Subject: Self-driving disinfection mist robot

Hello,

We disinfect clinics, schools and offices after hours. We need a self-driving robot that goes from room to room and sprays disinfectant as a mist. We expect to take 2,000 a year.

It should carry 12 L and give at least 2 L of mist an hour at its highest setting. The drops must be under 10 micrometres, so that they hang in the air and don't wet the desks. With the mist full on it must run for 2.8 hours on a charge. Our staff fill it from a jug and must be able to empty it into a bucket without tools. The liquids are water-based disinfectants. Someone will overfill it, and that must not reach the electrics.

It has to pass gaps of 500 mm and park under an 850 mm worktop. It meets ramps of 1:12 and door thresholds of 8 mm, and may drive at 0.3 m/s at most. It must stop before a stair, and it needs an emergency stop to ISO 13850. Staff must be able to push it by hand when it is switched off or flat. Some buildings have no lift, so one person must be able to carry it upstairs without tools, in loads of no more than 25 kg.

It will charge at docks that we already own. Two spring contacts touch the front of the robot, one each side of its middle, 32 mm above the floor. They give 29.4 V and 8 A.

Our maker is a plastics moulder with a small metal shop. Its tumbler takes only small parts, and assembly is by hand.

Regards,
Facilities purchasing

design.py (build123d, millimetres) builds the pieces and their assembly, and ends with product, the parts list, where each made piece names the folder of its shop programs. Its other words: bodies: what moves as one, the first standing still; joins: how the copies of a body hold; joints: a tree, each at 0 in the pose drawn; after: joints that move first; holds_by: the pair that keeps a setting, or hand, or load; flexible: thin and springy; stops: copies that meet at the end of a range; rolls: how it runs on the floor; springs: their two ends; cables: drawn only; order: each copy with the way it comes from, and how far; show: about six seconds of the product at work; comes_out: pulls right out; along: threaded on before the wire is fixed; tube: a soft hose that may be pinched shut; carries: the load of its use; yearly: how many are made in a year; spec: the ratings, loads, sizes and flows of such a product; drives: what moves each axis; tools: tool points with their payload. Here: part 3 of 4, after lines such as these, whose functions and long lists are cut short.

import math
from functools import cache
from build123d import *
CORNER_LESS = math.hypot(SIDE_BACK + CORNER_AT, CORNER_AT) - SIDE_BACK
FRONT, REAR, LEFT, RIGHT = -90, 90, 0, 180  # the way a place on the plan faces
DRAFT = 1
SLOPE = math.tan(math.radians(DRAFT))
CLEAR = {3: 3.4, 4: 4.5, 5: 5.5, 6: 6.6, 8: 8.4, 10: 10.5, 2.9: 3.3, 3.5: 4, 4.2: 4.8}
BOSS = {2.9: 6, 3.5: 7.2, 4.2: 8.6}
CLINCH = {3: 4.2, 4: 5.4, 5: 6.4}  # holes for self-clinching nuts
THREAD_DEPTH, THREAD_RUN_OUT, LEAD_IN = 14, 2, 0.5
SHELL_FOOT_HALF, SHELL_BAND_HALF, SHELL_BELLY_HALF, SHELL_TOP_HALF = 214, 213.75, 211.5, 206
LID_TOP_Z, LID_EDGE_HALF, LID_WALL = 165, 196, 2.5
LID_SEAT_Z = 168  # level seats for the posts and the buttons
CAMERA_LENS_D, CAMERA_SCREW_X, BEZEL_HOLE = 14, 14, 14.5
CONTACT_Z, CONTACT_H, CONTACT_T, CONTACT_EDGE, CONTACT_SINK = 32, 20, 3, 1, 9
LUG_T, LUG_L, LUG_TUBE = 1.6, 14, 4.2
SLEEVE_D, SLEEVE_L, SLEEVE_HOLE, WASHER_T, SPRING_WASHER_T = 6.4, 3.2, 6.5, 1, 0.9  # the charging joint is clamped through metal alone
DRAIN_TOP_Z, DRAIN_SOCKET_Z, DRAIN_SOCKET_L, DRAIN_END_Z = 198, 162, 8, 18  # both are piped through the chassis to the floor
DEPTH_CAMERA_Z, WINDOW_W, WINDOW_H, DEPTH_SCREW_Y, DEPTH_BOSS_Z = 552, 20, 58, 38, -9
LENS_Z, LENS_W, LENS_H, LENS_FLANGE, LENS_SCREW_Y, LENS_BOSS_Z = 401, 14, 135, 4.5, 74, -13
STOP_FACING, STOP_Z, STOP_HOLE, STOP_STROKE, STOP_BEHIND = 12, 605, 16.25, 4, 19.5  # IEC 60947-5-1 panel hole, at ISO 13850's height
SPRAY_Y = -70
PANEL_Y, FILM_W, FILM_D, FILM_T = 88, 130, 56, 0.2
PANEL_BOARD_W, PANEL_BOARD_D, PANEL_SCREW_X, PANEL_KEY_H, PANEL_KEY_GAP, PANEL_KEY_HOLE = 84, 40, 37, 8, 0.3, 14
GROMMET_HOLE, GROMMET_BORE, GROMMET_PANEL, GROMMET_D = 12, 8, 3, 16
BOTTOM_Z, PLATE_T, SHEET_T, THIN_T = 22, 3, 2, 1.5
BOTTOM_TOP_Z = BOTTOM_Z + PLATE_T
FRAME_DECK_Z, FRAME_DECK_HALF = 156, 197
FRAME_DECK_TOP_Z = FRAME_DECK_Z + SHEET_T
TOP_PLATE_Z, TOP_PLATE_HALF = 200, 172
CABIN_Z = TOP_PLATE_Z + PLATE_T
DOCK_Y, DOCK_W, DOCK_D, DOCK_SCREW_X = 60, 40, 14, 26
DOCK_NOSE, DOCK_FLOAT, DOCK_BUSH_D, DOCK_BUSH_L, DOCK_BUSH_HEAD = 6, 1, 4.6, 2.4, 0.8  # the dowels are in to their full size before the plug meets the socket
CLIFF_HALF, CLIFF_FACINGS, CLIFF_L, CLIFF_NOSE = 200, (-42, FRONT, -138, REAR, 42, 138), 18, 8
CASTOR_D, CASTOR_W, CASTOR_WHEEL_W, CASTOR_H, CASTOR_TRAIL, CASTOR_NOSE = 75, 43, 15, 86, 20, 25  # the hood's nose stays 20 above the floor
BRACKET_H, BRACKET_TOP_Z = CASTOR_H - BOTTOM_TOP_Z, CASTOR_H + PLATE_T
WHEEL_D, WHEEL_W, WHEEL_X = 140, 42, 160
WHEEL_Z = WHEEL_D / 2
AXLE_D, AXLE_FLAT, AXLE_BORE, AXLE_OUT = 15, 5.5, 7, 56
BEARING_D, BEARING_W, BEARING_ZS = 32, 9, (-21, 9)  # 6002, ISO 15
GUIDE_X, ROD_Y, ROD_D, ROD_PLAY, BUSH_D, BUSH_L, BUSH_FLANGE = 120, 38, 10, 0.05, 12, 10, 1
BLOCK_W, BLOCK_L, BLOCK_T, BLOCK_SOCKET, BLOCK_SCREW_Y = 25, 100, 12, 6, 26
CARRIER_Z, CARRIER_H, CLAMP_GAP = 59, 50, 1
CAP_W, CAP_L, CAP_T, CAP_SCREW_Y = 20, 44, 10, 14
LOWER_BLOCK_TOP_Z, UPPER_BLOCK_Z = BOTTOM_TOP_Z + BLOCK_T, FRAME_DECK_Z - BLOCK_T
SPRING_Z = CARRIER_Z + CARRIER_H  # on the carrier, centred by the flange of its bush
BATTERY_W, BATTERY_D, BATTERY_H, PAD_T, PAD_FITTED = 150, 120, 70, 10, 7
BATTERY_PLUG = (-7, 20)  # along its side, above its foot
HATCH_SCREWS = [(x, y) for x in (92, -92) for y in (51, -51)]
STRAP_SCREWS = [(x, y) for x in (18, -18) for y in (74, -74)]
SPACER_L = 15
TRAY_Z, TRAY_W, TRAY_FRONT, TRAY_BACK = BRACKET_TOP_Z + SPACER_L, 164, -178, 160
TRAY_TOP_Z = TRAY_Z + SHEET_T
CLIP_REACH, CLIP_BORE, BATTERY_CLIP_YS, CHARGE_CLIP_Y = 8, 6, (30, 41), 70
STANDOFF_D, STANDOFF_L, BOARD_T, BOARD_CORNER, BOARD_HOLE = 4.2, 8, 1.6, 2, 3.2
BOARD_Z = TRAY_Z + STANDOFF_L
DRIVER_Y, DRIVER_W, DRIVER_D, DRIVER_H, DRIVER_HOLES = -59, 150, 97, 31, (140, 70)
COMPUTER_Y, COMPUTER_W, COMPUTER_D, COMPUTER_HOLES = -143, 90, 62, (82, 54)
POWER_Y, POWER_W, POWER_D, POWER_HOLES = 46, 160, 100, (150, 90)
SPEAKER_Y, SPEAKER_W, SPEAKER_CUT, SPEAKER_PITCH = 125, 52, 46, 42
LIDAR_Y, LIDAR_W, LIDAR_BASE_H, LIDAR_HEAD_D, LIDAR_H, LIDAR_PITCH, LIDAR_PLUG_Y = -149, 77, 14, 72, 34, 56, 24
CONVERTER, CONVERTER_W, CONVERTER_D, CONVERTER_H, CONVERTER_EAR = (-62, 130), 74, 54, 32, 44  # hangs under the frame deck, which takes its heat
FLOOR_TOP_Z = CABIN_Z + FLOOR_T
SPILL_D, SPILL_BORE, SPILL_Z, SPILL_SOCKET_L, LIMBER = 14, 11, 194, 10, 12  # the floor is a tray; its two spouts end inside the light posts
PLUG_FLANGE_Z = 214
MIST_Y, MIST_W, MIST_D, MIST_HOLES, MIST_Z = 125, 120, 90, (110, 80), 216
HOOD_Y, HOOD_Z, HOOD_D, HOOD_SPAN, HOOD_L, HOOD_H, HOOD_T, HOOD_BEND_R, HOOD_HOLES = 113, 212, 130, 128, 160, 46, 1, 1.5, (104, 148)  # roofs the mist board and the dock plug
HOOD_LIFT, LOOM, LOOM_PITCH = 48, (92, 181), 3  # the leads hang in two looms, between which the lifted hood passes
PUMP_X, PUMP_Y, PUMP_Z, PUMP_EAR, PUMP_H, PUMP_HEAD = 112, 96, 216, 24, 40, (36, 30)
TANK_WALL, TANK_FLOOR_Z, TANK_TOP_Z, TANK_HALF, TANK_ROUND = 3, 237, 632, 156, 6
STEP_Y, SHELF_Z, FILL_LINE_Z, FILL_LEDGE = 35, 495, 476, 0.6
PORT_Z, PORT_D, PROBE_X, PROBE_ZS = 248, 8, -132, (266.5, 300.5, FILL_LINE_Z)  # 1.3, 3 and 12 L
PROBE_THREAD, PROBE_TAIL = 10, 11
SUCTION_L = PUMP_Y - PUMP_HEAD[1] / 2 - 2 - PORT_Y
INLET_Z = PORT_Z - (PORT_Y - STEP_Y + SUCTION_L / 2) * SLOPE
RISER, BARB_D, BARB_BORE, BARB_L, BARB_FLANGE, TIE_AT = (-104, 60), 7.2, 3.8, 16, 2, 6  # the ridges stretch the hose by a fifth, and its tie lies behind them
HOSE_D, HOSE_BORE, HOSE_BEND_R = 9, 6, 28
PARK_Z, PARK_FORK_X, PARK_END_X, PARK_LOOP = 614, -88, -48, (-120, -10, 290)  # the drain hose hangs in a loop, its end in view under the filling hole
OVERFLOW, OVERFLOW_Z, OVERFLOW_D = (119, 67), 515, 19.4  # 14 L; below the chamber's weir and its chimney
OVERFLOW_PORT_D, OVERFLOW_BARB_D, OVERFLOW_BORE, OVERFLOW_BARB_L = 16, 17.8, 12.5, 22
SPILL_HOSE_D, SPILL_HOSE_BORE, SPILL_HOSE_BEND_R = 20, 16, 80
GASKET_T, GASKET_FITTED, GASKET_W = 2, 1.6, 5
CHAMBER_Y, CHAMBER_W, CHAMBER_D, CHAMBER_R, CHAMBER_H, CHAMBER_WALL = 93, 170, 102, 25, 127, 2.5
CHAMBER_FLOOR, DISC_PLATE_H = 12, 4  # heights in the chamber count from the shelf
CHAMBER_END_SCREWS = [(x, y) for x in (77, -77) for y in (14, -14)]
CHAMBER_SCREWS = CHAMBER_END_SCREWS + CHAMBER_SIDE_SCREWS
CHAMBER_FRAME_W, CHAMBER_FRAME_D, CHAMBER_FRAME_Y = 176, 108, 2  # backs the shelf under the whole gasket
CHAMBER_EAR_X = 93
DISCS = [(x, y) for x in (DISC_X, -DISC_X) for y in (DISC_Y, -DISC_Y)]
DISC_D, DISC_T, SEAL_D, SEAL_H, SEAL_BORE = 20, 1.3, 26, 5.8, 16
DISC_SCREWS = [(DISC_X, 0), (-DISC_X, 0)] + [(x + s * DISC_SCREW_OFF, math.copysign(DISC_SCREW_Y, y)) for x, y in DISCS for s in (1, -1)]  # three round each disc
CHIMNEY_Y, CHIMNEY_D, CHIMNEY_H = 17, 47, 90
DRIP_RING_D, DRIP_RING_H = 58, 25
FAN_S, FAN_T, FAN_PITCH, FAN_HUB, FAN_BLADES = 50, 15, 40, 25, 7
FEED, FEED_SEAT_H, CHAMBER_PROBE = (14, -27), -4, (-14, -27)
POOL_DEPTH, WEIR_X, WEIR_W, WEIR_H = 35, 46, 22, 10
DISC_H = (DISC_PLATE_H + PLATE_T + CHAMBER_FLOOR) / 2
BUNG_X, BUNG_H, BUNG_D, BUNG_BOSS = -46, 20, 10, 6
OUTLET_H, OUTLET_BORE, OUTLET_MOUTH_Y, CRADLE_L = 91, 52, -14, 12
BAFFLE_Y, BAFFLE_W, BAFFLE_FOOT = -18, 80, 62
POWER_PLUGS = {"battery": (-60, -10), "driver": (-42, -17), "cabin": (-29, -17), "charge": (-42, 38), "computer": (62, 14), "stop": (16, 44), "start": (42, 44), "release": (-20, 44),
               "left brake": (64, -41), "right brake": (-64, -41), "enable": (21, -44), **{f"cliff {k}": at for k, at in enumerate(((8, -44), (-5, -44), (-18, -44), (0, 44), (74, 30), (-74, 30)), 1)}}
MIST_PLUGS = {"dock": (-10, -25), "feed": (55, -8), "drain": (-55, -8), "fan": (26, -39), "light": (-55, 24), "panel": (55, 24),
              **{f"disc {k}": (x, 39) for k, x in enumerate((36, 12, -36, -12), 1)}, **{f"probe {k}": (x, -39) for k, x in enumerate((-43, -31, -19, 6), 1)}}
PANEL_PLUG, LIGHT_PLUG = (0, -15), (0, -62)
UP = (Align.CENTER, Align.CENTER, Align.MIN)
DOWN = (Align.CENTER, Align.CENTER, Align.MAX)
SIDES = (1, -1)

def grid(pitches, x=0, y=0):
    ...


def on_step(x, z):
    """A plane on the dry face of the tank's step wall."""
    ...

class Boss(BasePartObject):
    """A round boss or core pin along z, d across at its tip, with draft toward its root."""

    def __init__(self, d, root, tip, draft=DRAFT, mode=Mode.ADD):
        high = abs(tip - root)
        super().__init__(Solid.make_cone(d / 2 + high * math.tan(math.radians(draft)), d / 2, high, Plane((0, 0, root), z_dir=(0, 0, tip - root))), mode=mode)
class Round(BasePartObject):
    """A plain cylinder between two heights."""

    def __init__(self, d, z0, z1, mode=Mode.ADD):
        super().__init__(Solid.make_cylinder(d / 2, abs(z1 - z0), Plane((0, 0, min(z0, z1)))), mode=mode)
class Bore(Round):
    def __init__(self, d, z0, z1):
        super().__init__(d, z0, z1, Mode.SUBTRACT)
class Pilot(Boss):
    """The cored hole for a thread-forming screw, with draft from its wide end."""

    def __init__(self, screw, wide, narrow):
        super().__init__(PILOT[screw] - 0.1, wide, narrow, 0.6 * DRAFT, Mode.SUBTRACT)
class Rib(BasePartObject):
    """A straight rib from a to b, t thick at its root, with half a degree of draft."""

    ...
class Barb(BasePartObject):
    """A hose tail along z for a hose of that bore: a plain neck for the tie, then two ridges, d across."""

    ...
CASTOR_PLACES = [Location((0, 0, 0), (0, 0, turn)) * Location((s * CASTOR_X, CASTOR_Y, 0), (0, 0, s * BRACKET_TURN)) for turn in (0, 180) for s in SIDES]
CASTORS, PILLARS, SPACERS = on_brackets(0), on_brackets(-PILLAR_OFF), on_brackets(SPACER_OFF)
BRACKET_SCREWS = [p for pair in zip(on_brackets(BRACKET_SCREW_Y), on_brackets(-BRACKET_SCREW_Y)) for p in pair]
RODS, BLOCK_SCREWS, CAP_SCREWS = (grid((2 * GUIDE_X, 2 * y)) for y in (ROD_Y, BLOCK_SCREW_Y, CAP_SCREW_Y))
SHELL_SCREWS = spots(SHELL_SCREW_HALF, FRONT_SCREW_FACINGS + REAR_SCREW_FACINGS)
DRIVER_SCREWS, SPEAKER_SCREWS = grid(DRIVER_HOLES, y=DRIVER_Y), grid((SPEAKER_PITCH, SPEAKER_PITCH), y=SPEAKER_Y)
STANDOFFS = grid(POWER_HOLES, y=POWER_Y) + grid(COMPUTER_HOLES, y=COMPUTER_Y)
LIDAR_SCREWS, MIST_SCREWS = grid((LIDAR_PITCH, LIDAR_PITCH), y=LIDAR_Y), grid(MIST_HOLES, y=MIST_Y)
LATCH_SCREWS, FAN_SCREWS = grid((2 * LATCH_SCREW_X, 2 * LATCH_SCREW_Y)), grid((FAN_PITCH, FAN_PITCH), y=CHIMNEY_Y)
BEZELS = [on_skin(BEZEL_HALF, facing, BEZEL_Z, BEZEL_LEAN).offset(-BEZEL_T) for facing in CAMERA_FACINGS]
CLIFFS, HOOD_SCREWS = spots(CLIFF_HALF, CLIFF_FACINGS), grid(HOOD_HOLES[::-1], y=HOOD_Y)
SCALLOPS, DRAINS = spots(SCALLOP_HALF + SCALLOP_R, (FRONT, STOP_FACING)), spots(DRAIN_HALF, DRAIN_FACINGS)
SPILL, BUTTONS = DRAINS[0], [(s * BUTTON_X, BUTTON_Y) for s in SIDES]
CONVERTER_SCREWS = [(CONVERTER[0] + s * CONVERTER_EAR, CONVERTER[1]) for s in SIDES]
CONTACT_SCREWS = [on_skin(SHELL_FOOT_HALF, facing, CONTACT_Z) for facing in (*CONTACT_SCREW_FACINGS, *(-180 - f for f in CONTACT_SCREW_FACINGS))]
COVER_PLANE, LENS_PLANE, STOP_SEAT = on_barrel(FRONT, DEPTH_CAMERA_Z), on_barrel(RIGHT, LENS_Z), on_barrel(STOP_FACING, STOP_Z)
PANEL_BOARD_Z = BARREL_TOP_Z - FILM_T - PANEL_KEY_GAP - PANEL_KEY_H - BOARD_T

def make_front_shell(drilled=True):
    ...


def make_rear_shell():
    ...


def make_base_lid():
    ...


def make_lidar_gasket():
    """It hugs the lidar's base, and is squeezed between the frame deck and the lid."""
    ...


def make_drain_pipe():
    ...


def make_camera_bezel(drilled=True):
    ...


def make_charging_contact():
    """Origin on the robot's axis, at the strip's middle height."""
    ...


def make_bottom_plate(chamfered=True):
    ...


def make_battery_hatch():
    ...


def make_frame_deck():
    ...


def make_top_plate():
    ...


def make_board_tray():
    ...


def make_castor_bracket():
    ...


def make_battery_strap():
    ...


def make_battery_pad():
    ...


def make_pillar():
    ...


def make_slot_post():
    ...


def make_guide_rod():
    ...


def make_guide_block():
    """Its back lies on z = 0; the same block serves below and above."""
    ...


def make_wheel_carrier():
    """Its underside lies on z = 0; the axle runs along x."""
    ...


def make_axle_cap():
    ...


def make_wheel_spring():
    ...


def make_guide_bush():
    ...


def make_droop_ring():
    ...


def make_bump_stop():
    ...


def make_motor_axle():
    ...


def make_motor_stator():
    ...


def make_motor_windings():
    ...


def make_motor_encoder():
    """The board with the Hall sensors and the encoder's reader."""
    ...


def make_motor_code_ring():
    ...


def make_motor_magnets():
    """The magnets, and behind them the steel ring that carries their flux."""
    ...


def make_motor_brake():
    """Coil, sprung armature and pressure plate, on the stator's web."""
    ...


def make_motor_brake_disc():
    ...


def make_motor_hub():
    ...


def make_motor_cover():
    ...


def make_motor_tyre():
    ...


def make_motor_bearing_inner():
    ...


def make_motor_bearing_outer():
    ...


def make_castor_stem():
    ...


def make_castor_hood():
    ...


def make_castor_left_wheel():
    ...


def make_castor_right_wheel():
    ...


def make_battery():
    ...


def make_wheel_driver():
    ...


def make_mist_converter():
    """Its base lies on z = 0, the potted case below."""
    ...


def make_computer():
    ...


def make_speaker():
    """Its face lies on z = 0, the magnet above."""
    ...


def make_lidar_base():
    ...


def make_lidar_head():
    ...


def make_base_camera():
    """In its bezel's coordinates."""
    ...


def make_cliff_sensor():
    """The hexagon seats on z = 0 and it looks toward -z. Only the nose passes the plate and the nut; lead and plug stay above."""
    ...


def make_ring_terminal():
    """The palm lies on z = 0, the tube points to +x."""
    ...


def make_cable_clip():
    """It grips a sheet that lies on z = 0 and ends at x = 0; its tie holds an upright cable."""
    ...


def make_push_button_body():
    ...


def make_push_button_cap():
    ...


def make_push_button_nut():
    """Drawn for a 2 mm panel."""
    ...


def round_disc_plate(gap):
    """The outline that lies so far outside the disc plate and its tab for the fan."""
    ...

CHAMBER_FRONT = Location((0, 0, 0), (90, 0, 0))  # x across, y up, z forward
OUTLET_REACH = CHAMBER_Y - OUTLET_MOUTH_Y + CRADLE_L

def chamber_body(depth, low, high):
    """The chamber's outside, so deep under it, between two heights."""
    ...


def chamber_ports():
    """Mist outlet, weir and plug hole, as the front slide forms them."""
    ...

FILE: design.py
def make_chamber():
    floor_top, plate_top = CHAMBER_FLOOR + CHAMBER_WALL, DISC_PLATE_H + PLATE_T
    with BuildPart() as chamber:
        add(chamber_body(0, GASKET_FITTED, CHAMBER_H))
        with Locations(CHAMBER_FRONT):
            with Locations((0, OUTLET_H)):
                Boss(OUTLET_BORE + 5, CHAMBER_D / 2, OUTLET_REACH, DRAFT / 2)
            with Locations((BUNG_X, BUNG_H)):
                Boss(BUNG_D + 4, CHAMBER_D / 2 - 1, CHAMBER_D / 2 + BUNG_BOSS)
        with BuildSketch(Plane.YZ), Locations((-OUTLET_REACH, OUTLET_H)):  # the outlet's lower half runs on as a cradle, into which the spout drops
            Polygon((0, -CRADLE_L / 2), (CRADLE_L, 0), (CRADLE_L, OUTLET_BORE), (0, OUTLET_BORE), align=None)
        extrude(amount=OUTLET_BORE, both=True, mode=Mode.SUBTRACT)
        with BuildSketch(Plane.XY.offset(CHAMBER_H)):  # ears for the lid
            SlotCenterToCenter(2 * CHAMBER_EAR_X, 12)
        extrude(amount=-CHAMBER_WALL)
        add(chamber_body(CHAMBER_WALL, floor_top, CHAMBER_H + 1), mode=Mode.SUBTRACT)
        with BuildSketch(Plane.XY.offset(GASKET_FITTED)):  # the skirt stands on the gasket
            RectangleRounded(CHAMBER_W - 4.4, CHAMBER_D - 4.4, CHAMBER_R - 2.2)
        extrude(amount=CHAMBER_FLOOR - GASKET_FITTED, taper=DRAFT, mode=Mode.SUBTRACT)
        with Locations(*[(s * CHAMBER_EAR_X, 0) for s in SIDES]):
            Boss(BOSS[2.9], CHAMBER_H - CHAMBER_WALL, CHAMBER_H - 8)
            Pilot(2.9, CHAMBER_H - 8, CHAMBER_H)
        for x, y in CHAMBER_SCREWS:  # a rib ties each boss to the skirt
            skirt = (math.copysign(CHAMBER_W / 2 - 1.2, x), y) if (x, y) in CHAMBER_END_SCREWS else (x, math.copysign(CHAMBER_D / 2 - 1.2, y))
            Rib((x, y), skirt, 1.5, CHAMBER_FLOOR, GASKET_T + 1)
        with Locations(*CHAMBER_SCREWS):  # the bosses land on the shelf and set the gasket's squeeze
            Boss(BOSS[3.5], CHAMBER_FLOOR, 0)
            Pilot(3.5, 0, CHAMBER_FLOOR)
        with Locations(*DISC_SCREWS):
            Boss(BOSS[2.9], CHAMBER_FLOOR, plate_top)
            Boss(BOSS[2.9], floor_top, floor_top + 3.5)
            Pilot(2.9, plate_top, floor_top + 1.5)
        with Locations(*DISCS):  # pockets for the discs in their seals
            Boss(SEAL_D + 4, CHAMBER_FLOOR, plate_top)
            Boss(SEAL_D + 0.8, plate_top, CHAMBER_FLOOR, mode=Mode.SUBTRACT)
            Bore(SEAL_BORE + 1, CHAMBER_FLOOR, floor_top)
        with Locations((0, CHIMNEY_Y)):  # the fan blows up this chimney, over the pool
            Boss(CHIMNEY_D + 3.6, CHAMBER_FLOOR, plate_top)
            Boss(CHIMNEY_D + 2.6, floor_top, CHIMNEY_H, DRAFT / 2)
            Boss(CHIMNEY_D - 1.4, plate_top, CHIMNEY_H, DRAFT / 2, mode=Mode.SUBTRACT)
        with Locations(FEED):  # standpipe of the feed, and the seat of its port
            Boss(PORT_D + 6, CHAMBER_FLOOR, FEED_SEAT_H, DRAFT / 2)
            Boss(9, floor_top, floor_top + POOL_DEPTH + 6, DRAFT / 2)
            Boss(5, floor_top + POOL_DEPTH + 6, floor_top, DRAFT / 2, mode=Mode.SUBTRACT)
            Boss(PORT_D - 0.2, FEED_SEAT_H, CHAMBER_FLOOR, DRAFT / 2, mode=Mode.SUBTRACT)
            Bore(5, CHAMBER_FLOOR, floor_top)
        with Locations(CHAMBER_PROBE):
            Bore(CLEAR[8], CHAMBER_FLOOR, floor_top)
        add(chamber_ports(), mode=Mode.SUBTRACT)
    return chamber.part


def make_chamber_lid():
    """Its underside lies on z = 0."""
    w, d, r = (size + k * CHAMBER_H * SLOPE for size, k in ((CHAMBER_W, 2), (CHAMBER_D, 2), (CHAMBER_R, 1)))
    fit = CHAMBER_WALL + 0.3
    with BuildPart() as lid:
        with BuildSketch():
            RectangleRounded(w - 2 * fit, d - 2 * fit, r - fit)
        extrude(amount=-4, taper=DRAFT)
        with BuildSketch(Plane.XY.offset(-4)):
            RectangleRounded(w - 2 * fit - 3.2, d - 2 * fit - 3.2, r - fit - 1.6)
        extrude(amount=4, taper=DRAFT, mode=Mode.SUBTRACT)
        with BuildSketch():
            RectangleRounded(w, d, r)
            SlotCenterToCenter(2 * CHAMBER_EAR_X, 12)
            with GridLocations(2 * CHAMBER_EAR_X, 0, 2, 1):
                Circle(CLEAR[2.9] / 2, mode=Mode.SUBTRACT)
        extrude(amount=CHAMBER_WALL)
        Rib((-BAFFLE_W / 2, BAFFLE_Y), (BAFFLE_W / 2, BAFFLE_Y), 2.3, 0, BAFFLE_FOOT - CHAMBER_H)  # baffle: large drops fall back
        with Locations((0, CHIMNEY_Y)):  # condensate drips off this ring, clear of the chimney and the fan
            Boss(DRIP_RING_D, 0, -DRIP_RING_H)
            Boss(DRIP_RING_D - 3.6, -DRIP_RING_H, 0, mode=Mode.SUBTRACT)
    return lid.part


def make_chamber_gasket():
    with BuildPart() as gasket:
        with BuildSketch():
            RectangleRounded(CHAMBER_W + 3, CHAMBER_D + 3, CHAMBER_R + 1.5)
            RectangleRounded(CHAMBER_W - 7, CHAMBER_D - 7, CHAMBER_R - 3.5, mode=Mode.SUBTRACT)
        extrude(amount=GASKET_T)
    return gasket.part


def make_chamber_frame():
    window = round_disc_plate(1)
    with BuildPart() as frame:
        with BuildSketch():
            with Locations((0, CHAMBER_FRAME_Y)):
                RectangleRounded(CHAMBER_FRAME_W, CHAMBER_FRAME_D, CHAMBER_R)
            add(window, mode=Mode.SUBTRACT)
            with Locations(*CHAMBER_SCREWS):
                Circle(CLEAR[3.5] / 2, mode=Mode.SUBTRACT)
        extrude(amount=PLATE_T)
    return frame.part


def make_disc_plate():
    outline = round_disc_plate(0)
    with BuildPart() as plate:
        with BuildSketch():
            add(outline)
            with Locations((0, FEED[1] - 4)):
                RectangleRounded(52, 34, 5, mode=Mode.SUBTRACT)
        extrude(amount=PLATE_T)
        for d, places in ((SEAL_BORE, DISCS), (CLEAR[3], DISC_SCREWS), (CHIMNEY_D, [(0, CHIMNEY_Y)]), (3, FAN_SCREWS)):
            with Locations(*places):
                Bore(d, 0, PLATE_T)
    return plate.part


def make_chamber_plug():
    """The head seats on z = 0, the stem points to -z."""
    with BuildPart() as plug:
        through = BUNG_BOSS + CHAMBER_WALL
        with BuildSketch(Plane.XZ):  # a hollow stem, with a bead that catches behind the wall
            stem, bead, bore = BUNG_D / 2 + 0.6, BUNG_D / 2 + 1.2, BUNG_D / 2 - 2
            Polygon((0, 0), (0, -1), (bore, -1), (bore + 0.2, -through - 4), (BUNG_D / 2 - 0.5, -through - 4), (bead, -through - 0.8), (stem, -through), (stem + 0.15, 0), align=None)
        revolve(axis=Axis.Z)
        Boss(BUNG_D + 7, 0, 3)
        Rib((-6, 0), (6, 0), 3, 3, 15)
    return plug.part


# Bought parts of the cabin

def make_disc():
    with BuildPart() as disc:
        Round(DISC_D, (SEAL_H - DISC_T) / 2, (SEAL_H + DISC_T) / 2)
    return disc.part


def make_disc_seal():
    with BuildPart() as seal:
        Round(SEAL_D, 0, SEAL_H)
        fillet(seal.edges().filter_by(GeomType.CIRCLE), 1.5)
        Bore(SEAL_BORE, 0, SEAL_H)
        Bore(DISC_D, (SEAL_H - DISC_T) / 2, (SEAL_H + DISC_T) / 2)
    return seal.part


def make_fan_frame():
    """The outlet lies on z = 0."""
    with BuildPart() as frame:
        with BuildSketch():
            RectangleRounded(FAN_S, FAN_S, 4)
            Circle(CHIMNEY_D / 2, mode=Mode.SUBTRACT)
            with Locations(*grid((FAN_PITCH, FAN_PITCH))):
                Circle(CLEAR[3] / 2, mode=Mode.SUBTRACT)
        extrude(amount=FAN_T)
        with BuildSketch():
            Circle(FAN_HUB / 2)
            with PolarLocations((FAN_HUB + CHIMNEY_D) / 4, 3, start_angle=90):
                Rectangle((CHIMNEY_D - FAN_HUB) / 2 + 2, 3.8)
        extrude(amount=2.2)
    return frame.part


def make_fan_rotor():
    low, high = 2.6, FAN_T - 0.5
    with BuildPart() as rotor:
        Round(FAN_HUB, low, high)
        with PolarLocations((FAN_HUB + CHIMNEY_D) / 4 - 1, FAN_BLADES), Locations(Location((0, 0, (low + high) / 2), (42, 0, 0))):
            Box((CHIMNEY_D - FAN_HUB) / 2 + 1, 13, 0.9)
        Round(CHIMNEY_D - 1.4, low, high, Mode.INTERSECT)
    return rotor.part


def make_pump():
    """Its rubber foot lies on z = 0; the inlet points to -y, the outlet up."""
    w, d = PUMP_HEAD
    with BuildPart() as pump:
        with BuildSketch():
            SlotCenterToCenter(2 * PUMP_EAR, 11)
            with GridLocations(2 * PUMP_EAR, 0, 2, 1):
                Circle(CLEAR[3.5] / 2, mode=Mode.SUBTRACT)
        extrude(amount=4)
        with BuildSketch(Plane.XZ):
            with Locations((0, PUMP_H / 2)):
                RectangleRounded(w, PUMP_H, 5)
        extrude(amount=d / 2, both=True)
        with Locations(Location((0, d / 2, PUMP_H / 2), (-90, 0, 0))):
            Round(29, 0, 48)  # motor
        for port in (Location((0, -d / 2, INLET_Z - PUMP_Z), (90, 0, 0)), Location((0, 0, PUMP_H))):
            with Locations(port):
                Barb(HOSE_BORE, BARB_D, 0, BARB_L)
                Bore(BARB_BORE, -d / 2, BARB_L)
    return pump.part


def hose_port(d, length, flange_d, hose_bore, barb_d, barb_l, bore):
    """A spigot of that length under z = 0, a flange that seats there, and a barbed tail."""
    with BuildPart() as port:
        Round(d, -length, 0)
        chamfer(port.edges().sort_by(Axis.Z)[0], LEAD_IN)
        Round(flange_d, 0, BARB_FLANGE)
        Barb(hose_bore, barb_d, 0, barb_l)
        Bore(bore, -length, barb_l)
    return port.part


def make_tank_port():
    return hose_port(PORT_D, TANK_WALL, PORT_D + 6, HOSE_BORE, BARB_D, BARB_L, BARB_BORE)


def make_shelf_union():
    """A port with a second tail, which passes through the shelf."""
    port = make_tank_port()
    with BuildPart() as union:
        add(port)
        Barb(HOSE_BORE, BARB_D, -TANK_WALL, -TANK_WALL - BARB_L)
        Bore(BARB_BORE, -TANK_WALL - BARB_L, 0)
    return union.part


def make_overflow_port():
    return hose_port(OVERFLOW_PORT_D, TANK_WALL, OVERFLOW_PORT_D + 8, SPILL_HOSE_BORE, OVERFLOW_BARB_D, OVERFLOW_BARB_L, OVERFLOW_BORE)


def make_overflow_tail():
    return hose_port(OVERFLOW_PORT_D, SPILL_SOCKET_L - 0.5, OVERFLOW_PORT_D + 5, SPILL_HOSE_BORE, OVERFLOW_BARB_D, OVERFLOW_BARB_L, OVERFLOW_BORE)


def make_level_probe():
    """The hexagon with its seal seats on z = 0, on the dry side, where lead and plug stay. Only the prism, toward +z, passes the wall and the nut."""
    with BuildPart() as probe:
        Round(8, -PROBE_TAIL, PROBE_THREAD)
        with BuildSketch():
            RegularPolygon(6, 6, major_radius=False)
        extrude(amount=-4)
        Round(6.4, PROBE_THREAD, 15)
        with Locations((0, 0, 15)):
            Cone(3.2, 0.3, 3.2, align=UP)
    return probe.part


def make_dock_plug():
    """The flange's underside lies on z = 0."""
    nose = CABIN_Z - PLUG_FLANGE_Z + 0.2
    with BuildPart() as plug:
        with BuildSketch():
            SlotOverall(2 * DOCK_SCREW_X + 9, DOCK_D + 4)
            with GridLocations(2 * DOCK_SCREW_X, 0, 2, 1):
                Circle(CLEAR[2.9] / 2, mode=Mode.SUBTRACT)
        extrude(amount=3)
        with BuildSketch(Plane.XY.offset(nose)):
            RectangleRounded(DOCK_W, DOCK_D, 2)
        extrude(amount=6 - nose)
        with BuildSketch(Plane.XY.offset(nose)):
            RectangleRounded(DOCK_W - 4.4, DOCK_D - 4.4, 1.2)
        extrude(amount=-DOCK_NOSE)
        chamfer(plug.edges().group_by(Axis.Z)[0], 1)
    return plug.part


def make_stop_button_body():
    """The collar seats on z = 0."""
    with BuildPart() as body:
        Round(22, 0, 6)
        fillet(body.edges().sort_by(Axis.Z)[-1], 1)
        Round(16, -9, 0)
        Bore(12.2, 1, 6)
    return body.part


def make_stop_button_head():
    with BuildPart() as head:
        Round(40, 6.2 + STOP_STROKE, 21)
        fillet(head.edges().sort_by(Axis.Z)[-1], 7)
        fillet(head.edges().sort_by(Axis.Z)[0], 1.5)
        Round(12, 1.2 + STOP_STROKE, 12)
    return head.part


def make_stop_button_nut():
    """Its face lies on z = 0."""
    with BuildPart() as ring:
        Round(21, -4, 0)
        with PolarLocations(10.5, 8):
            Bore(2, -4, 0)
        Bore(16, -4, 0)
    return ring.part


def make_stop_button_contacts():
    with BuildPart() as contacts:
        Round(14.8, -STOP_BEHIND, -9)
        chamfer(contacts.edges().sort_by(Axis.Z)[0], 1)
    return contacts.part


def make_depth_camera():
    """In its cover's coordinates."""
    with BuildPart() as camera:
        with BuildSketch():
            SlotOverall(WINDOW_H, WINDOW_W, rotation=90)
        extrude(amount=-3)
        with BuildSketch(Plane.XY.offset(-3)):
            RectangleRounded(26, 66, 5)
        extrude(amount=-16)
        with BuildSketch(Plane.XY.offset(DEPTH_BOSS_Z)):
            SlotCenterToCenter(2 * DEPTH_SCREW_Y, 9, rotation=90)
            with GridLocations(0, 2 * DEPTH_SCREW_Y, 1, 2):
                Circle(CLEAR[2.9] / 2, mode=Mode.SUBTRACT)
        extrude(amount=-3)
        with GridLocations(0, 18, 1, 3):  # projector and two lenses
            Bore(10, -0.6, 0)
    return camera.part


def on_chamber(x, y, h=0):
    return (x, CHAMBER_Y + y, SHELF_Z + h)


PUMP_OUT_Z, SHELF_HOSE_Z, SPILL_HOSE_Z = PUMP_Z + PUMP_H + BARB_FLANGE, SHELF_Z - TANK_WALL - BARB_FLANGE, FLOOR_TOP_Z + SPILL_SOCKET_L + BARB_FLANGE
FEED_END, DRAIN_END = on_chamber(*FEED, FEED_SEAT_H - BARB_FLANGE), (*RISER, SHELF_HOSE_Z)


def hose(*corners, d=HOSE_D, bore=HOSE_BORE, bend=HOSE_BEND_R):
    with BuildPart() as tube:
        with BuildLine() as path:
            if len(corners) > 2:
                FilletPolyline(*corners, radius=bend)
            else:
                Line(*corners)
        with BuildSketch(Plane(corners[0], z_dir=Vector(corners[1]) - Vector(corners[0]))):
            Circle(d / 2)
            Circle(bore / 2, mode=Mode.SUBTRACT)
        sweep(path=path.line)
    return tube.part


def rising_hose(x, end):
    """From a pump's outlet up to a barb; origin at the outlet."""
    across = Vector(end) - Vector(x, PUMP_Y, PUMP_OUT_Z)
    return hose((0, 0, 0), (0, 0, 40), (across.X, across.Y, across.Z - 60), tuple(across))


def make_suction_hose():
    """From a tank port, which stands square to the drafted wall, to a pump's inlet."""
    return hose((0, 0, SUCTION_L / 2 * SLOPE), (0, SUCTION_L / 2, 0), (0, SUCTION_L, 0))


def make_feed_hose():
    return rising_hose(PUMP_X, FEED_END)


def make_riser_hose():
    return rising_hose(-PUMP_X, DRAIN_END)


def make_drain_hose():
    """Origin on its barb. Drawn out through the filling hole, it hangs down the barrel into a bucket."""
    (x, y, low), arch, start = PARK_LOOP, SHELF_Z + 65, Vector(*RISER, SHELF_Z + BARB_FLANGE)
    corners = [start, (*RISER, arch), (x, y, arch), (x, y, low), (x, SPRAY_Y, low), (x, SPRAY_Y, PARK_Z), (PARK_END_X, SPRAY_Y, PARK_Z)]
    return hose(*[Vector(corner) - start for corner in corners])


def make_overflow_hose():
    """Origin on the cabin floor's hose tail."""
    x, y, z = Vector(*OVERFLOW, SHELF_HOSE_Z) - Vector(*SPILL, SPILL_HOSE_Z)
    return hose((0, 0, 0), (0, 0, 60), (x, y, z - 60), (x, y, z), d=SPILL_HOSE_D, bore=SPILL_HOSE_BORE, bend=SPILL_HOSE_BEND_R)


def make_deck_grommet():
    """The panel lies under z = 0."""
    with BuildPart() as grommet:
        Round(GROMMET_D, 0, 2)
        Round(GROMMET_D, -GROMMET_PANEL - 2, -GROMMET_PANEL)
        fillet(grommet.edges().filter_by(GeomType.CIRCLE), 0.8)
        Round(GROMMET_HOLE, -GROMMET_PANEL, 0)
        Bore(GROMMET_BORE, -GROMMET_PANEL - 2, 2)
    return grommet.part


def cable_tie(d):
    with BuildPart() as tie:
        Round(d + 1.6, -1.25, 1.25)
        with Locations((d / 2 + 1.6, 0, 0)):
            Box(3.6, 5, 4.7)
        Bore(d - 0.4, -3, 3)
    return tie.part


def make_hose_tie():
    return cable_tie(HOSE_D)


def make_overflow_tie():
    return cable_tie(SPILL_HOSE_D)


# Circuit boards, bare

def bare_board(w, d, holes):
    with BuildPart() as board:
        with BuildSketch():
            RectangleRounded(w, d, BOARD_CORNER)
            with Locations(*holes):
                Circle(BOARD_HOLE / 2, mode=Mode.SUBTRACT)
        extrude(amount=BOARD_T)
    return board.part


POWER_BOARD = (POWER_W, POWER_D, grid(POWER_HOLES))
MIST_BOARD = (MIST_W, MIST_D, grid(MIST_HOLES))
PANEL_BOARD = (PANEL_BOARD_W, PANEL_BOARD_D, [(s * PANEL_SCREW_X, 0) for s in SIDES])
LIGHT_BOARD = (LENS_W + 2, 2 * LENS_SCREW_Y + 10, [(0, s * LENS_SCREW_Y) for s in SIDES])


def make_power_board():
    return bare_board(*POWER_BOARD)


def make_mist_board():
    return bare_board(*MIST_BOARD)


def make_panel_board():
    return bare_board(*PANEL_BOARD)


def make_light_board():
    return bare_board(*LIGHT_BOARD)


# Standard fasteners: the face that bears on the work lies on z = 0, the shank points to -z

def socket_screw(d, length, head_d, head_h, dome, key):
    with BuildPart() as screw:
        Round(head_d, 0, head_h)
        fillet(screw.edges().sort_by(Axis.Z)[-1], dome)
        Round(d, -length, 0)
        with BuildSketch(Plane.XY.offset(head_h)):
            RegularPolygon(key / 2, 6, major_radius=False)
        extrude(amount=-0.55 * head_h, mode=Mode.SUBTRACT)
    return screw.part


@cache
def make_button_screw(d, length):
    head_d, key = {3: (5.7, 2), 4: (7.6, 2.5), 5: (9.5, 3), 6: (10.5, 4)}[d]
    return socket_screw(d, length, head_d, 0.55 * d, 0.42 * d, key)


@cache
def make_cap_screw(d, length):
    head_d, key = {3: (5.5, 2.5), 6: (10, 5)}[d]
    return socket_screw(d, length, head_d, d, 0.1 * d, key)


@cache
def make_tapping_screw(d, length):
    with BuildPart() as screw:
        Round(1.9 * d, 0, 0.83 * d)
        fillet(screw.edges().sort_by(Axis.Z)[-1], 0.35 * d)
        Round(d, 0.8 * d - length, 0)
        with Locations((0, 0, -length)):
            Cone(0.1 * d, d / 2, 0.8 * d, align=UP)
        with Locations((0, 0, 0.83 * d)), PolarLocations(0, 2, angular_range=180):
            Box(d, 0.22 * d, 0.4 * d, align=DOWN, mode=Mode.SUBTRACT)
    return screw.part


def make_contact_screw():
    with BuildPart() as screw:
        Round(4, -16, 0)
        Cone(2, 4.48, 2.48, align=DOWN)
        with BuildSketch():
            RegularPolygon(1.25, 6, major_radius=False)
        extrude(amount=-1.5, mode=Mode.SUBTRACT)
    return screw.part


def washer(bore, d, height):
    with BuildPart() as ring:
        Round(d, 0, height)
        Bore(bore, 0, height)
    return ring.part


def make_contact_sleeve():
    return washer(4.2, SLEEVE_D, SLEEVE_L)


def make_contact_washer():
    return washer(4.3, 12, WASHER_T)


def make_spring_washer():
    """As it lies when it is drawn flat."""
    with BuildPart() as ring:
        add(washer(4.1, 7.6, SPRING_WASHER_T))
        Box(4, 0.5, SPRING_WASHER_T, align=(Align.MIN, Align.CENTER, Align.MIN), mode=Mode.SUBTRACT)
    return ring.part


@cache
def make_nut(d, flats, height):
    with BuildPart() as nut:
        with BuildSketch():
            RegularPolygon(flats / 2, 6, major_radius=False)
            Circle(d / 2, mode=Mode.SUBTRACT)
        extrude(amount=height)
    return nut.part


@cache
def make_lock_nut(d):
    flats, height, collar_d, total = {4: (7, 3.2, 6.6, 5), 5: (8, 4.7, 7.5, 6.2), 10: (16, 8.4, 15, 11.4)}[d]
    with BuildPart() as nut:
        add(make_nut(d, flats, height))
        Round(collar_d, height, total)
        Bore(d, 0, total)
    return nut.part


@cache
def make_clinch_nut(d):
    """Its shank points to -z."""
    body_d, height = {3: (6.3, 1.5), 4: (7.9, 2), 5: (8.7, 2)}[d]
    with BuildPart() as nut:
        Round(body_d, 0, height)
        Round(CLINCH[d], -0.9, 0)
        Bore(d, -0.9, height)
    return nut.part


def make_dowel_screw():
    """With its captive washer."""
    with BuildPart() as screw:
        Round(12, 0, 1)
        with Locations((0, 0, 1)):
            add(make_button_screw(4, 8))
    return screw.part


def make_standoff():
    with BuildPart() as standoff:
        Round(STANDOFF_D, 0, STANDOFF_L)
        Bore(3, 0, STANDOFF_L)
    return standoff.part


def make_tray_spacer():
    with BuildPart() as spacer:
        Round(8.26, 0, SPACER_L)
        chamfer(spacer.edges().filter_by(GeomType.CIRCLE), 0.56)
        with BuildSketch():
            RegularPolygon(3.5, 6, major_radius=False, rotation=30)
        extrude(amount=SPACER_L, mode=Mode.INTERSECT)
        Bore(4, 0, SPACER_L)
    return spacer.part


# Where the copies stand

FLIP, TURNS = Rot(180, 0, 0), (Rot(0, 0, 0), Rot(0, 0, 180))


def on(places, z):
    return [Pos(x, y, z) for x, y in places]


def beneath(places, z):
    return [Pos(x, y, z) * FLIP for x, y in places]


def pair(x=0, y=0):
    return [(x, y), (-x, -y)]


HUBS = [turn * Pos(WHEEL_X, 0, WHEEL_Z) * Rot(0, 90, 0) for turn in TURNS]
SWIVELS = [Pos(x, y, CASTOR_H) * Rot(0, 0, REAR) for x, y in CASTORS]
GUIDES, (START, RELEASE) = pair(GUIDE_X), on(BUTTONS, LID_SEAT_Z)
CAP_Z = WHEEL_Z - AXLE_FLAT - CAP_T
CLIPS = [(1, DRIVER_Y - 14), *[(-1, y) for y in (DRIVER_Y - 14, *BATTERY_CLIP_YS, CHARGE_CLIP_Y)]]  # side, y
INSIDE = Rot(0, 180, 0)
SLEEVE_SAG = SLEEVE_D ** 2 / 8 / (SHELL_FOOT_HALF - CORNER_LESS)  # its rim meets the curved strip
CONTACT_STUDS = [plane.offset(-SLEEVE_SAG).location * INSIDE for plane in CONTACT_SCREWS]
LUG_Z = SLEEVE_L + WASHER_T
LUGS = [stud * Pos(0, 0, LUG_Z) * Rot(0, 0, 90) for stud in CONTACT_STUDS[::2]]
PORTS = [on_step(s * PUMP_X, PORT_Z).location for s in SIDES] + [Pos(on_chamber(*FEED, FEED_SEAT_H)) * FLIP]
UNION, OVERFLOW_PORT, OVERFLOW_TAIL = Pos(*RISER, SHELF_Z), Pos(*OVERFLOW, SHELF_Z - TANK_WALL) * FLIP, Pos(*SPILL, FLOOR_TOP_Z + SPILL_SOCKET_L)
PROBES = [on_step(PROBE_X, z).location * FLIP for z in PROBE_ZS] + [Pos(on_chamber(*CHAMBER_PROBE, CHAMBER_FLOOR))]
CHAMBER = Pos(on_chamber(0, 0))
DISC_PLACES = [CHAMBER * place for place in on(DISCS, DISC_H - SEAL_H / 2)]
FAN_PLACE = CHAMBER * Pos(0, CHIMNEY_Y, DISC_PLATE_H) * FLIP
LIGHT_PLACE = LENS_PLANE.offset(LENS_BOSS_Z - BOARD_T).location
INLETS = [Pos(s * PUMP_X, PUMP_Y - PUMP_HEAD[1] / 2, INLET_Z) * Rot(90, 0, 0) for s in SIDES]
OUTLETS = [Pos(s * PUMP_X, PUMP_Y, PUMP_Z + PUMP_H) for s in SIDES]
TAILS = [PORTS[0], INLETS[0], PORTS[1], INLETS[1], OUTLETS[0], PORTS[2], OUTLETS[1], UNION * Pos(0, 0, -TANK_WALL) * FLIP, UNION]
TIES = [tail * Pos(0, 0, TIE_AT) * Rot(0, 0, 90) for tail in TAILS]
OVERFLOW_TIES = [tail * Pos(0, 0, TIE_AT) * Rot(0, 0, FRONT) for tail in (OVERFLOW_TAIL, OVERFLOW_PORT)]


# Harness. The chassis is plugged up through the frame deck's windows. The leads of the base lid and the top plate have loops
# that let them be held 150 above their seat; those of the barrel likewise, with a plug in line.

WIRES = ("red rubber", "black rubber", "yellow rubber", "white rubber")  # plus, minus and two signals


def lead(d, *corners, finish="black rubber", body="chassis", sprung=None):
    """A cable along a line of corners, bent at a little over three diameters. Its first bend may ride on a sprung body."""
    points = [Vector(c) for c in corners]
    ways = [(b - a).normalized() for a, b in zip(points, points[1:])]
    through = [(points[0], ways[0])]
    for corner, a, b in zip(points[1:], ways, ways[1:]):
        back_off = 3.2 * d * math.tan(math.radians(a.get_angle(b)) / 2)
        through += [(corner - a * back_off, a), (corner + b * back_off, b)]
    through.append((points[-1], ways[-1]))
    return {"d": d, "finish": finish, "through": [[sprung if sprung and k < 3 else body, xyz(p), xyz(w)] for k, (p, w) in enumerate(through)]}


def xyz(vector):
    return [round(v, 3) for v in Vector(vector)]


def within(place, *points):
    return [(place * Pos(p)).position for p in points]


def to_power(plug, z, along=0):
    """Down from that height into a plug of the power board."""
    x, y = POWER_PLUGS[plug]
    return [(x, POWER_Y + y + along, z), (x, POWER_Y + y + along, BOARD_Z + BOARD_T)]


def to_mist(plug, z, pin=0):
    x, y = MIST_PLUGS[plug]
    return [(x, MIST_Y + y + 1.25 * pin, z), (x, MIST_Y + y + 1.25 * pin, MIST_Z + BOARD_T)]


def drip_loop(plug, place, z=330, pin=0):
    """From that height down the loom on the plug's side, in one of its nine places; then behind the hood to its mouth, and up to a plug of the mist board."""
    side, (a, b) = math.copysign(1, MIST_PLUGS[plug][0]), (LOOM_PITCH * (k - 1) for k in divmod(place, 3))
    x, y, low = side * (LOOM[0] + a), LOOM[1] + b, MIST_Z + 12 - a
    return [(x, y, z), (x, y, low), (side * (HOOD_SPAN / 2 - 8), y + 9, low), *to_mist(plug, 254, pin)]


def to_computer(side, row, level, x):
    y, z = COMPUTER_Y + 10 * row, BOARD_Z + 9 + 4 * level
    return [(side * x, y, z), (side * COMPUTER_W / 2, y, z)]


def to_driver(side, row, x, along=0):
    y, z = DRIVER_Y + 14 * row + along, TRAY_TOP_Z + 18
    return [(side * x, y, z), (side * (DRIVER_W / 2 - 5), y, z)]

def harness():
    axle_end, socket_z, plug_z, button_z = WHEEL_X - AXLE_OUT, CABIN_Z - 19, PLUG_FLANGE_Z + 6, LID_SEAT_Z - 31
    clip_x, socket_y, battery_z = TRAY_W / 2 + CLIP_REACH, BATTERY_PLUG[0], BOTTOM_Z + BATTERY_PLUG[1]
    lugs = [within(lug, (LUG_L - 2, 0, LUG_TUBE / 2), (LUG_L + 9, 0, LUG_TUBE / 2)) for lug in LUGS]
    cliff_ways = ([(128, -88, 140), (40, -88, 140)], [(26, -182, 110), (26, -182, 140), (-5, -100, 140)], [(-128, -88, 140), (-40, -88, 140)], [(0, 165, 146)], *[[(s * 132, 118, 138), (s * 132, 85, 138)] for s in SIDES])
    converter_y = CONVERTER[1] - CONVERTER_D / 2
    chassis = [
        *[lead(4.4, (-BATTERY_W / 2, socket_y - pin, battery_z), (x, socket_y - pin, battery_z), (-clip_x, y, battery_z), (-clip_x, y, 157), *to_power("battery", 157, pin), finish=colour)
          for pin, x, y, colour in zip((-3.6, 3.6), (-95, -101), BATTERY_CLIP_YS, WIRES[1::-1])],
        lead(5, *to_power("driver", 151)[::-1], (-90, 0, 151), *to_driver(-1, 1, 90), finish="red rubber"),
        *[lead(6, (s * (axle_end + 30), 0, WHEEL_Z), (s * 83, 0, WHEEL_Z), (s * clip_x, DRIVER_Y - 14, WHEEL_Z - 4), *to_driver(s, -1, clip_x), sprung=f"{side} carrier") for s, side in zip(SIDES, WHEEL_SIDES)],
        *[lead(3.5, *to_power(f"{side} brake", 148)[::-1], (s * 84, DRIVER_Y - 6, 148), *to_driver(s, -1, 84, 8), finish="yellow rubber") for s, side in zip(SIDES, WHEEL_SIDES)],
        lead(2.5, *to_power("enable", 139)[::-1], (92, -20, 139), *to_driver(1, 1, 92, 7), finish="yellow rubber"),
        lead(3, *to_driver(1, 1, 97)[::-1], (97, -70, 134), (97, -153, 134), *to_computer(1, -1, -1, 72)),
        lead(4, *to_power("computer", 144)[::-1], (82, -100, 144), *to_computer(1, -1, 1, 82)),
        lead(5.5, (-58, converter_y, 138), (-58, 66, 138), *to_power("cabin", 151), finish="red rubber"),
        lead(5.5, (-12, DOCK_Y, socket_z), *[(x, y, 152) for x, y in ((-12, DOCK_Y), (-12, -62), (-58, -62), (-33, 66), (-33, converter_y))], finish="red rubber"),
        lead(3.5, (0, DOCK_Y, socket_z), *[(x, y, 147) for x, y in ((0, DOCK_Y), (0, -70), (28, -70))], *to_power("stop", 147), finish="yellow rubber"),
        lead(3.5, (12, DOCK_Y, socket_z), *[(x, y, 153) for x, y in ((12, DOCK_Y), (24, 135), (52, 135), (68, -133))], *to_computer(1, 1, 1, 68)),
        *[lead(3, *lug, (s * 3, -172, 80), (s * 3, -135, 95), (s * 3, s * 3 - 87, 95), (s * 2 - 102, s * 3 - 87, 95), (s * 2 - 102, 40, 95), *[(-clip_x, CHARGE_CLIP_Y - s * 1.5, z) for z in (93, 146)],
               *to_power("charge", 146, -s * 2.5), finish=colour) for s, lug, colour in zip(SIDES, lugs, WIRES)],
        *[lead(2.5, (x, y, BOTTOM_TOP_Z + CLIFF_L), (x, y, 80), *way, *to_power(f"cliff {k}", way[-1][2]), finish="grey rubber") for k, ((x, y), way) in enumerate(zip(CLIFFS, cliff_ways), 1)],
        *[lead(3, (x, y, button_z), (x, y, z), (out, 165, z), (out, 105, z + 6), (out - 32, 160, 143), *to_power(plug, 143)) for (x, y), out, z, plug in zip(BUTTONS, (72, 64), (118, 113), ("start", "release"))],
        lead(3, (0, LIDAR_Y + LIDAR_PLUG_Y, FRAME_DECK_TOP_Z), (0, LIDAR_Y + LIDAR_PLUG_Y, 146), (-62, -133, 146), *to_computer(-1, 1, 1, 62)),
        lead(3, *within(BEZELS[0].location, (0, 8, -9 - BOARD_T), (0, 8, -24)), (-64, -184, 117), *to_computer(-1, -1, -1, 64)),
        *[lead(3, *within(seat.location, (-s * 18, 0, -10), (-s * 34, 0, -10)), (s * 186, -90, 111), (s * 104, -92, 112), *to_computer(s, 1, -1, 84)) for s, seat in zip(SIDES, BEZELS[1:])],
        lead(2.5, (-19.5, SPEAKER_Y, 115), (-88, SPEAKER_Y, 115), (-98, 80, 112), (-103, 40, 112), (-103, -160, 125), *to_computer(-1, -1, 1, 70)),
    ]
    stop_way = [(x, y, 217) for x, y in ((175, 58), (140, 40), (140, -68), (-38, -68), (-38, DOCK_Y))] + [(-38, DOCK_Y, 250), (-12, DOCK_Y, 250)]
    cabin = lambda d, *corners, **kind: lead(d, *corners, body="cabin", **kind)
    return chassis + [
        cabin(5.5, (0, DOCK_Y, plug_z), (0, DOCK_Y, 250), *to_mist("dock", 250), finish="red rubber"),
        cabin(4, *within(COVER_PLANE.location, (8, -33, -14), (8, -60, -14)), *[(x, y, 221.5) for x, y in ((38, -180), (38, -135), (-55, -135), (-55, -60), (38, -60), (38, DOCK_Y))], (38, DOCK_Y, 250), (12, DOCK_Y, 250), (12, DOCK_Y, plug_z)),
        *[cabin(2.5, *within(STOP_SEAT.location, (pin, -7.4, -15), (pin, -40, -15)), *[Vector(corner) + (-pin, pin, pin) for corner in stop_way], (-12 - pin, DOCK_Y + pin, plug_z), finish="yellow rubber")
          for pin in (1.5, -1.5)],  # one for each channel
        *[cabin(2.5, *within(place, (0, 0, (SEAL_H - DISC_T) / 2), (0, 0, -35)), *drip_loop(f"disc {k}", k % 2), finish="yellow rubber") for k, place in enumerate(DISC_PLACES, 1)],
        cabin(2.5, *within(FAN_PLACE, (0, -FAN_S / 2, FAN_T - 3), (0, -FAN_S / 2 - 12, FAN_T - 3)), (0, 147, 420), *drip_loop("fan", 2)),
        *[cabin(3, (s * PUMP_X, PUMP_Y + 63, PUMP_Z + PUMP_H / 2), (s * PUMP_X, 172, PUMP_Z + PUMP_H / 2), (s * PUMP_X, 172, 285), *drip_loop(plug, 6, 290)) for s, plug in zip(SIDES, ("feed", "drain"))],
        *[cabin(2.5, *within(place, (0, 0, -PROBE_TAIL), (0, 0, -run)), *drip_loop(f"probe {k}", slot), finish="grey rubber") for k, (place, run, slot) in enumerate(zip(PROBES, (85, 85, 85, 40), (4, 3, 2, 3)), 1)],
        *[cabin(1.5, *within(LIGHT_PLACE, (LIGHT_PLUG[0] + pin, LIGHT_PLUG[1], 0), (LIGHT_PLUG[0] + pin, LIGHT_PLUG[1], -16)), (-172 + pin, 60, 330), (-160 + pin, 90, 225), (-130 + pin, 128, 350), *drip_loop("light", slot, pin=pin), finish=colour)
          for pin, slot, colour in zip((-2, 0, 2), (8, 7, 5), WIRES)],
        *[cabin(1.5, *[(PANEL_PLUG[0] + pin, PANEL_Y + PANEL_PLUG[1], z) for z in (PANEL_BOARD_Z, 640.5)], (pin, 177.5, 640.5), (pin, 177.5, 460), (85 + pin, 150, 320), (105 + pin, 150, 400), *drip_loop("panel", slot, pin=pin), finish=colour)
          for pin, slot, colour in zip((-3, -1, 1, 3), (4, 5, 7, 8), WIRES)],
    ]


if __name__ == "__main__":
    m3x6, m4x8, m5x12 = make_button_screw(3, 6), make_button_screw(4, 8), make_button_screw(5, 12)
    short_tapping, small_tapping, tapping = make_tapping_screw(2.9, 8), make_tapping_screw(2.9, 9.5), make_tapping_screw(3.5, 13)
    assembly = Compound(children=[
        Pos(0, 0, BOTTOM_Z) * make_bottom_plate(),  # Bottom plate-1
        *[place * Pos(0, 0, BOTTOM_TOP_Z) * make_castor_bracket() for place in CASTOR_PLACES],  # Castor bracket
        *[place * make_button_screw(5, 14) for place in beneath(BRACKET_SCREWS, BOTTOM_Z)],  # Bracket screw
        *[place * make_lock_nut(5) for place in on(BRACKET_SCREWS, BOTTOM_TOP_Z + PLATE_T)],  # Bracket nut
        *[place * make_cliff_sensor() for place in on(CLIFFS, BOTTOM_TOP_Z)],  # Cliff sensor
        *[place * make_nut(8, 13, 4) for place in beneath(CLIFFS, BOTTOM_Z)],  # Cliff sensor nut
        *[place * make_castor_stem() for place in SWIVELS],  # Castor stem
        *[place * make_castor_hood() for place in SWIVELS],  # Castor hood
        *[place * make_castor_left_wheel() for place in SWIVELS],  # Castor left wheel
        *[place * make_castor_right_wheel() for place in SWIVELS],  # Castor right wheel
        *[place * make_lock_nut(10) for place in on(CASTORS, BRACKET_TOP_Z)],  # Castor nut
        *[place * make_pillar() for place in on(PILLARS, BRACKET_TOP_Z)],  # Pillar
        *[place * make_button_screw(6, 12) for place in beneath(PILLARS, CASTOR_H)],  # Pillar screw
        *[place * make_tray_spacer() for place in on(SPACERS, BRACKET_TOP_Z)],  # Tray spacer
        *[place * m4x8 for place in beneath(SPACERS, CASTOR_H) + on(SPACERS, TRAY_TOP_Z)],  # Spacer screw
        *[place * make_guide_block() for place in on(GUIDES, BOTTOM_TOP_Z) + beneath(GUIDES, FRAME_DECK_Z)],  # Guide block
        *[place * m5x12 for place in beneath(BLOCK_SCREWS, BOTTOM_Z) + on(BLOCK_SCREWS, FRAME_DECK_TOP_Z)],  # Block screw
        *[place * make_guide_rod() for place in on(RODS, LOWER_BLOCK_TOP_Z - BLOCK_SOCKET)],  # Guide rod
        *[place * make_button_screw(5, 16) for place in beneath(RODS, BOTTOM_TOP_Z) + on(RODS, FRAME_DECK_Z)],  # Rod screw
        *[place * make_droop_ring() for place in on(RODS, LOWER_BLOCK_TOP_Z)],  # Droop ring
        *[place * make_bump_stop() for place in on(GUIDES, UPPER_BLOCK_Z)],  # Bump stop
        *[place * make_wheel_spring() for place in on(RODS, SPRING_Z)],  # Wheel spring
        *[turn * Pos(GUIDE_X, 0, CARRIER_Z) * make_wheel_carrier() for turn in TURNS],  # Wheel carrier
        *[place * make_guide_bush() for place in beneath(RODS, CARRIER_Z) + on(RODS, CARRIER_Z + CARRIER_H)],  # Guide bush
        *[place * make_axle_cap() for place in on(GUIDES, CAP_Z)],  # Axle cap
        *[place * make_button_screw(6, 20) for place in beneath(CAP_SCREWS, CAP_Z)],  # Axle cap screw
        *[hub * make_motor_axle() for hub in HUBS],  # Motor axle
        *[hub * make_motor_stator() for hub in HUBS],  # Motor stator
        *[hub * make_motor_windings() for hub in HUBS],  # Motor windings
        *[hub * make_motor_encoder() for hub in HUBS],  # Motor encoder
        *[hub * Pos(0, 0, z) * make_motor_bearing_inner() for hub in HUBS for z in BEARING_ZS],  # Hub bearing inner ring
        *[hub * Pos(0, 0, z) * make_motor_bearing_outer() for hub in HUBS for z in BEARING_ZS],  # Hub bearing outer ring
        *[hub * make_motor_code_ring() for hub in HUBS],  # Motor code ring
        *[hub * make_motor_magnets() for hub in HUBS],  # Motor magnets
        *[hub * make_motor_brake() for hub in HUBS],  # Motor brake
        *[hub * make_motor_brake_disc() for hub in HUBS],  # Motor brake disc
        *[hub * make_motor_hub() for hub in HUBS],  # Motor hub
        *[hub * make_motor_cover() for hub in HUBS],  # Motor cover
        *[hub * make_motor_tyre() for hub in HUBS],  # Tyre
        Pos(0, 0, BOTTOM_Z + BATTERY_H + PAD_FITTED - PAD_T) * make_battery_pad(),  # Battery pad-1
        Pos(0, 0, BOTTOM_Z) * make_battery(),  # Battery-1
        Pos(0, 0, BOTTOM_Z - SHEET_T) * make_battery_hatch(),  # Battery hatch-1
        *[place * make_clinch_nut(5) for place in on(HATCH_SCREWS, BOTTOM_TOP_Z)],  # Hatch nut
        *[place * make_button_screw(5, 8) for place in beneath(HATCH_SCREWS, BOTTOM_Z - SHEET_T)],  # Hatch screw
        Pos(0, 0, BOTTOM_TOP_Z) * make_battery_strap(),  # Battery strap-1
        *[place * m5x12 for place in beneath(STRAP_SCREWS, BOTTOM_Z)],  # Strap screw
        *[place * make_lock_nut(5) for place in on(STRAP_SCREWS, BOTTOM_TOP_Z + THIN_T)],  # Strap nut
        Pos(0, 0, TRAY_Z) * make_board_tray(),  # Board tray-1
        *[place * make_standoff() for place in on(STANDOFFS, TRAY_Z)],  # Standoff
        Pos(0, POWER_Y, BOARD_Z) * make_power_board(),  # Power board-1
        Pos(0, COMPUTER_Y, BOARD_Z) * make_computer(),  # Computer-1
        *[place * m3x6 for place in on(STANDOFFS, BOARD_Z + BOARD_T)],  # Board screw
        Pos(0, DRIVER_Y, TRAY_TOP_Z) * make_wheel_driver(),  # Wheel driver-1
        *[place * m4x8 for place in on(DRIVER_SCREWS, TRAY_TOP_Z + 3)],  # Driver screw
        *[place * make_clinch_nut(4) for place in beneath(DRIVER_SCREWS, TRAY_Z)],  # Driver nut
        *[place * make_clinch_nut(3) for place in beneath(SPEAKER_SCREWS, TRAY_Z)],  # Speaker nut
        *[Pos(s * TRAY_W / 2, y, TRAY_Z) * TURNS[s < 0] * make_cable_clip() for s, y in CLIPS],  # Cable clip
        Pos(0, SPEAKER_Y, TRAY_TOP_Z) * make_speaker(),  # Speaker-1
        *[place * m3x6 for place in on(SPEAKER_SCREWS, TRAY_TOP_Z + 2)],  # Speaker screw
        Pos(0, 0, FRAME_DECK_Z) * make_frame_deck(),  # Frame deck-1
        Pos(0, LIDAR_Y, FRAME_DECK_TOP_Z) * make_lidar_base(),  # Lidar base-1
        Pos(0, LIDAR_Y, FRAME_DECK_TOP_Z) * make_lidar_head(),  # Lidar head-1
        *[place * m3x6 for place in beneath(LIDAR_SCREWS, FRAME_DECK_Z)],  # Lidar screw
        Pos(0, LIDAR_Y, FRAME_DECK_TOP_Z) * make_lidar_gasket(),  # Lidar gasket-1
        Pos(*CONVERTER, FRAME_DECK_Z) * make_mist_converter(),  # Mist converter-1
        *[place * make_clinch_nut(4) for place in on(CONVERTER_SCREWS, FRAME_DECK_TOP_Z)],  # Converter nut
        *[place * m4x8 for place in beneath(CONVERTER_SCREWS, FRAME_DECK_Z - 3)],  # Converter screw
        Pos(0, 0, 0) * make_front_shell(),  # Front shell-1
        Pos(0, 0, 0) * make_rear_shell(),  # Rear shell-1
        *[place * tapping for place in on(SHELL_SCREWS, FRAME_DECK_TOP_Z)],  # Shell screw
        *[seat.location * make_camera_bezel() for seat in BEZELS],  # Camera bezel
        *[seat.location * make_base_camera() for seat in BEZELS],  # Base camera
        *[seat.location * place * small_tapping for seat in BEZELS for place in beneath(pair(CAMERA_SCREW_X), -9 - BOARD_T)],  # Camera screw
        *[Pos(0, 0, CONTACT_Z) * side * make_charging_contact() for side in (Location(), INSIDE)],  # Charging contact
        *[plane.offset(CONTACT_T).location * make_contact_screw() for plane in CONTACT_SCREWS],  # Contact screw
        *[place * make_contact_sleeve() for place in CONTACT_STUDS],  # Contact sleeve
        *[place * Pos(0, 0, SLEEVE_L) * make_contact_washer() for place in CONTACT_STUDS],  # Contact washer
        *[place * make_ring_terminal() for place in LUGS],  # Ring terminal
        *[place * Pos(0, 0, LUG_T) * make_spring_washer() for place in LUGS],  # Spring washer
        *[place * Pos(0, 0, LUG_Z + z) * make_lock_nut(4) for place, z in zip(CONTACT_STUDS, (LUG_T + SPRING_WASHER_T, 0) * 2)],  # Contact nut
        Pos(0, 0, 0) * make_base_lid(),  # Base lid-1
        *[place * make_drain_pipe() for place in on(DRAINS, DRAIN_END_Z)],  # Drain pipe
        START * make_push_button_body(),  # Push button body-1
        START * make_push_button_cap(),  # Push button cap-1
        START * Pos(0, 0, 2 - LID_WALL) * make_push_button_nut(),  # Push button nut-1
        RELEASE * make_push_button_body(),  # Release button body-1
        RELEASE * make_push_button_cap(),  # Release button cap-1
        RELEASE * Pos(0, 0, 2 - LID_WALL) * make_push_button_nut(),  # Release button nut-1
        *[place * make_slot_post() for place in on(PILLARS, FRAME_DECK_TOP_Z)],  # Slot post
        Pos(0, 0, TOP_PLATE_Z) * make_top_plate(),  # Top plate-1
        *[place * make_cap_screw(6, 55) for place in on(PILLARS, CABIN_Z)],  # Post screw
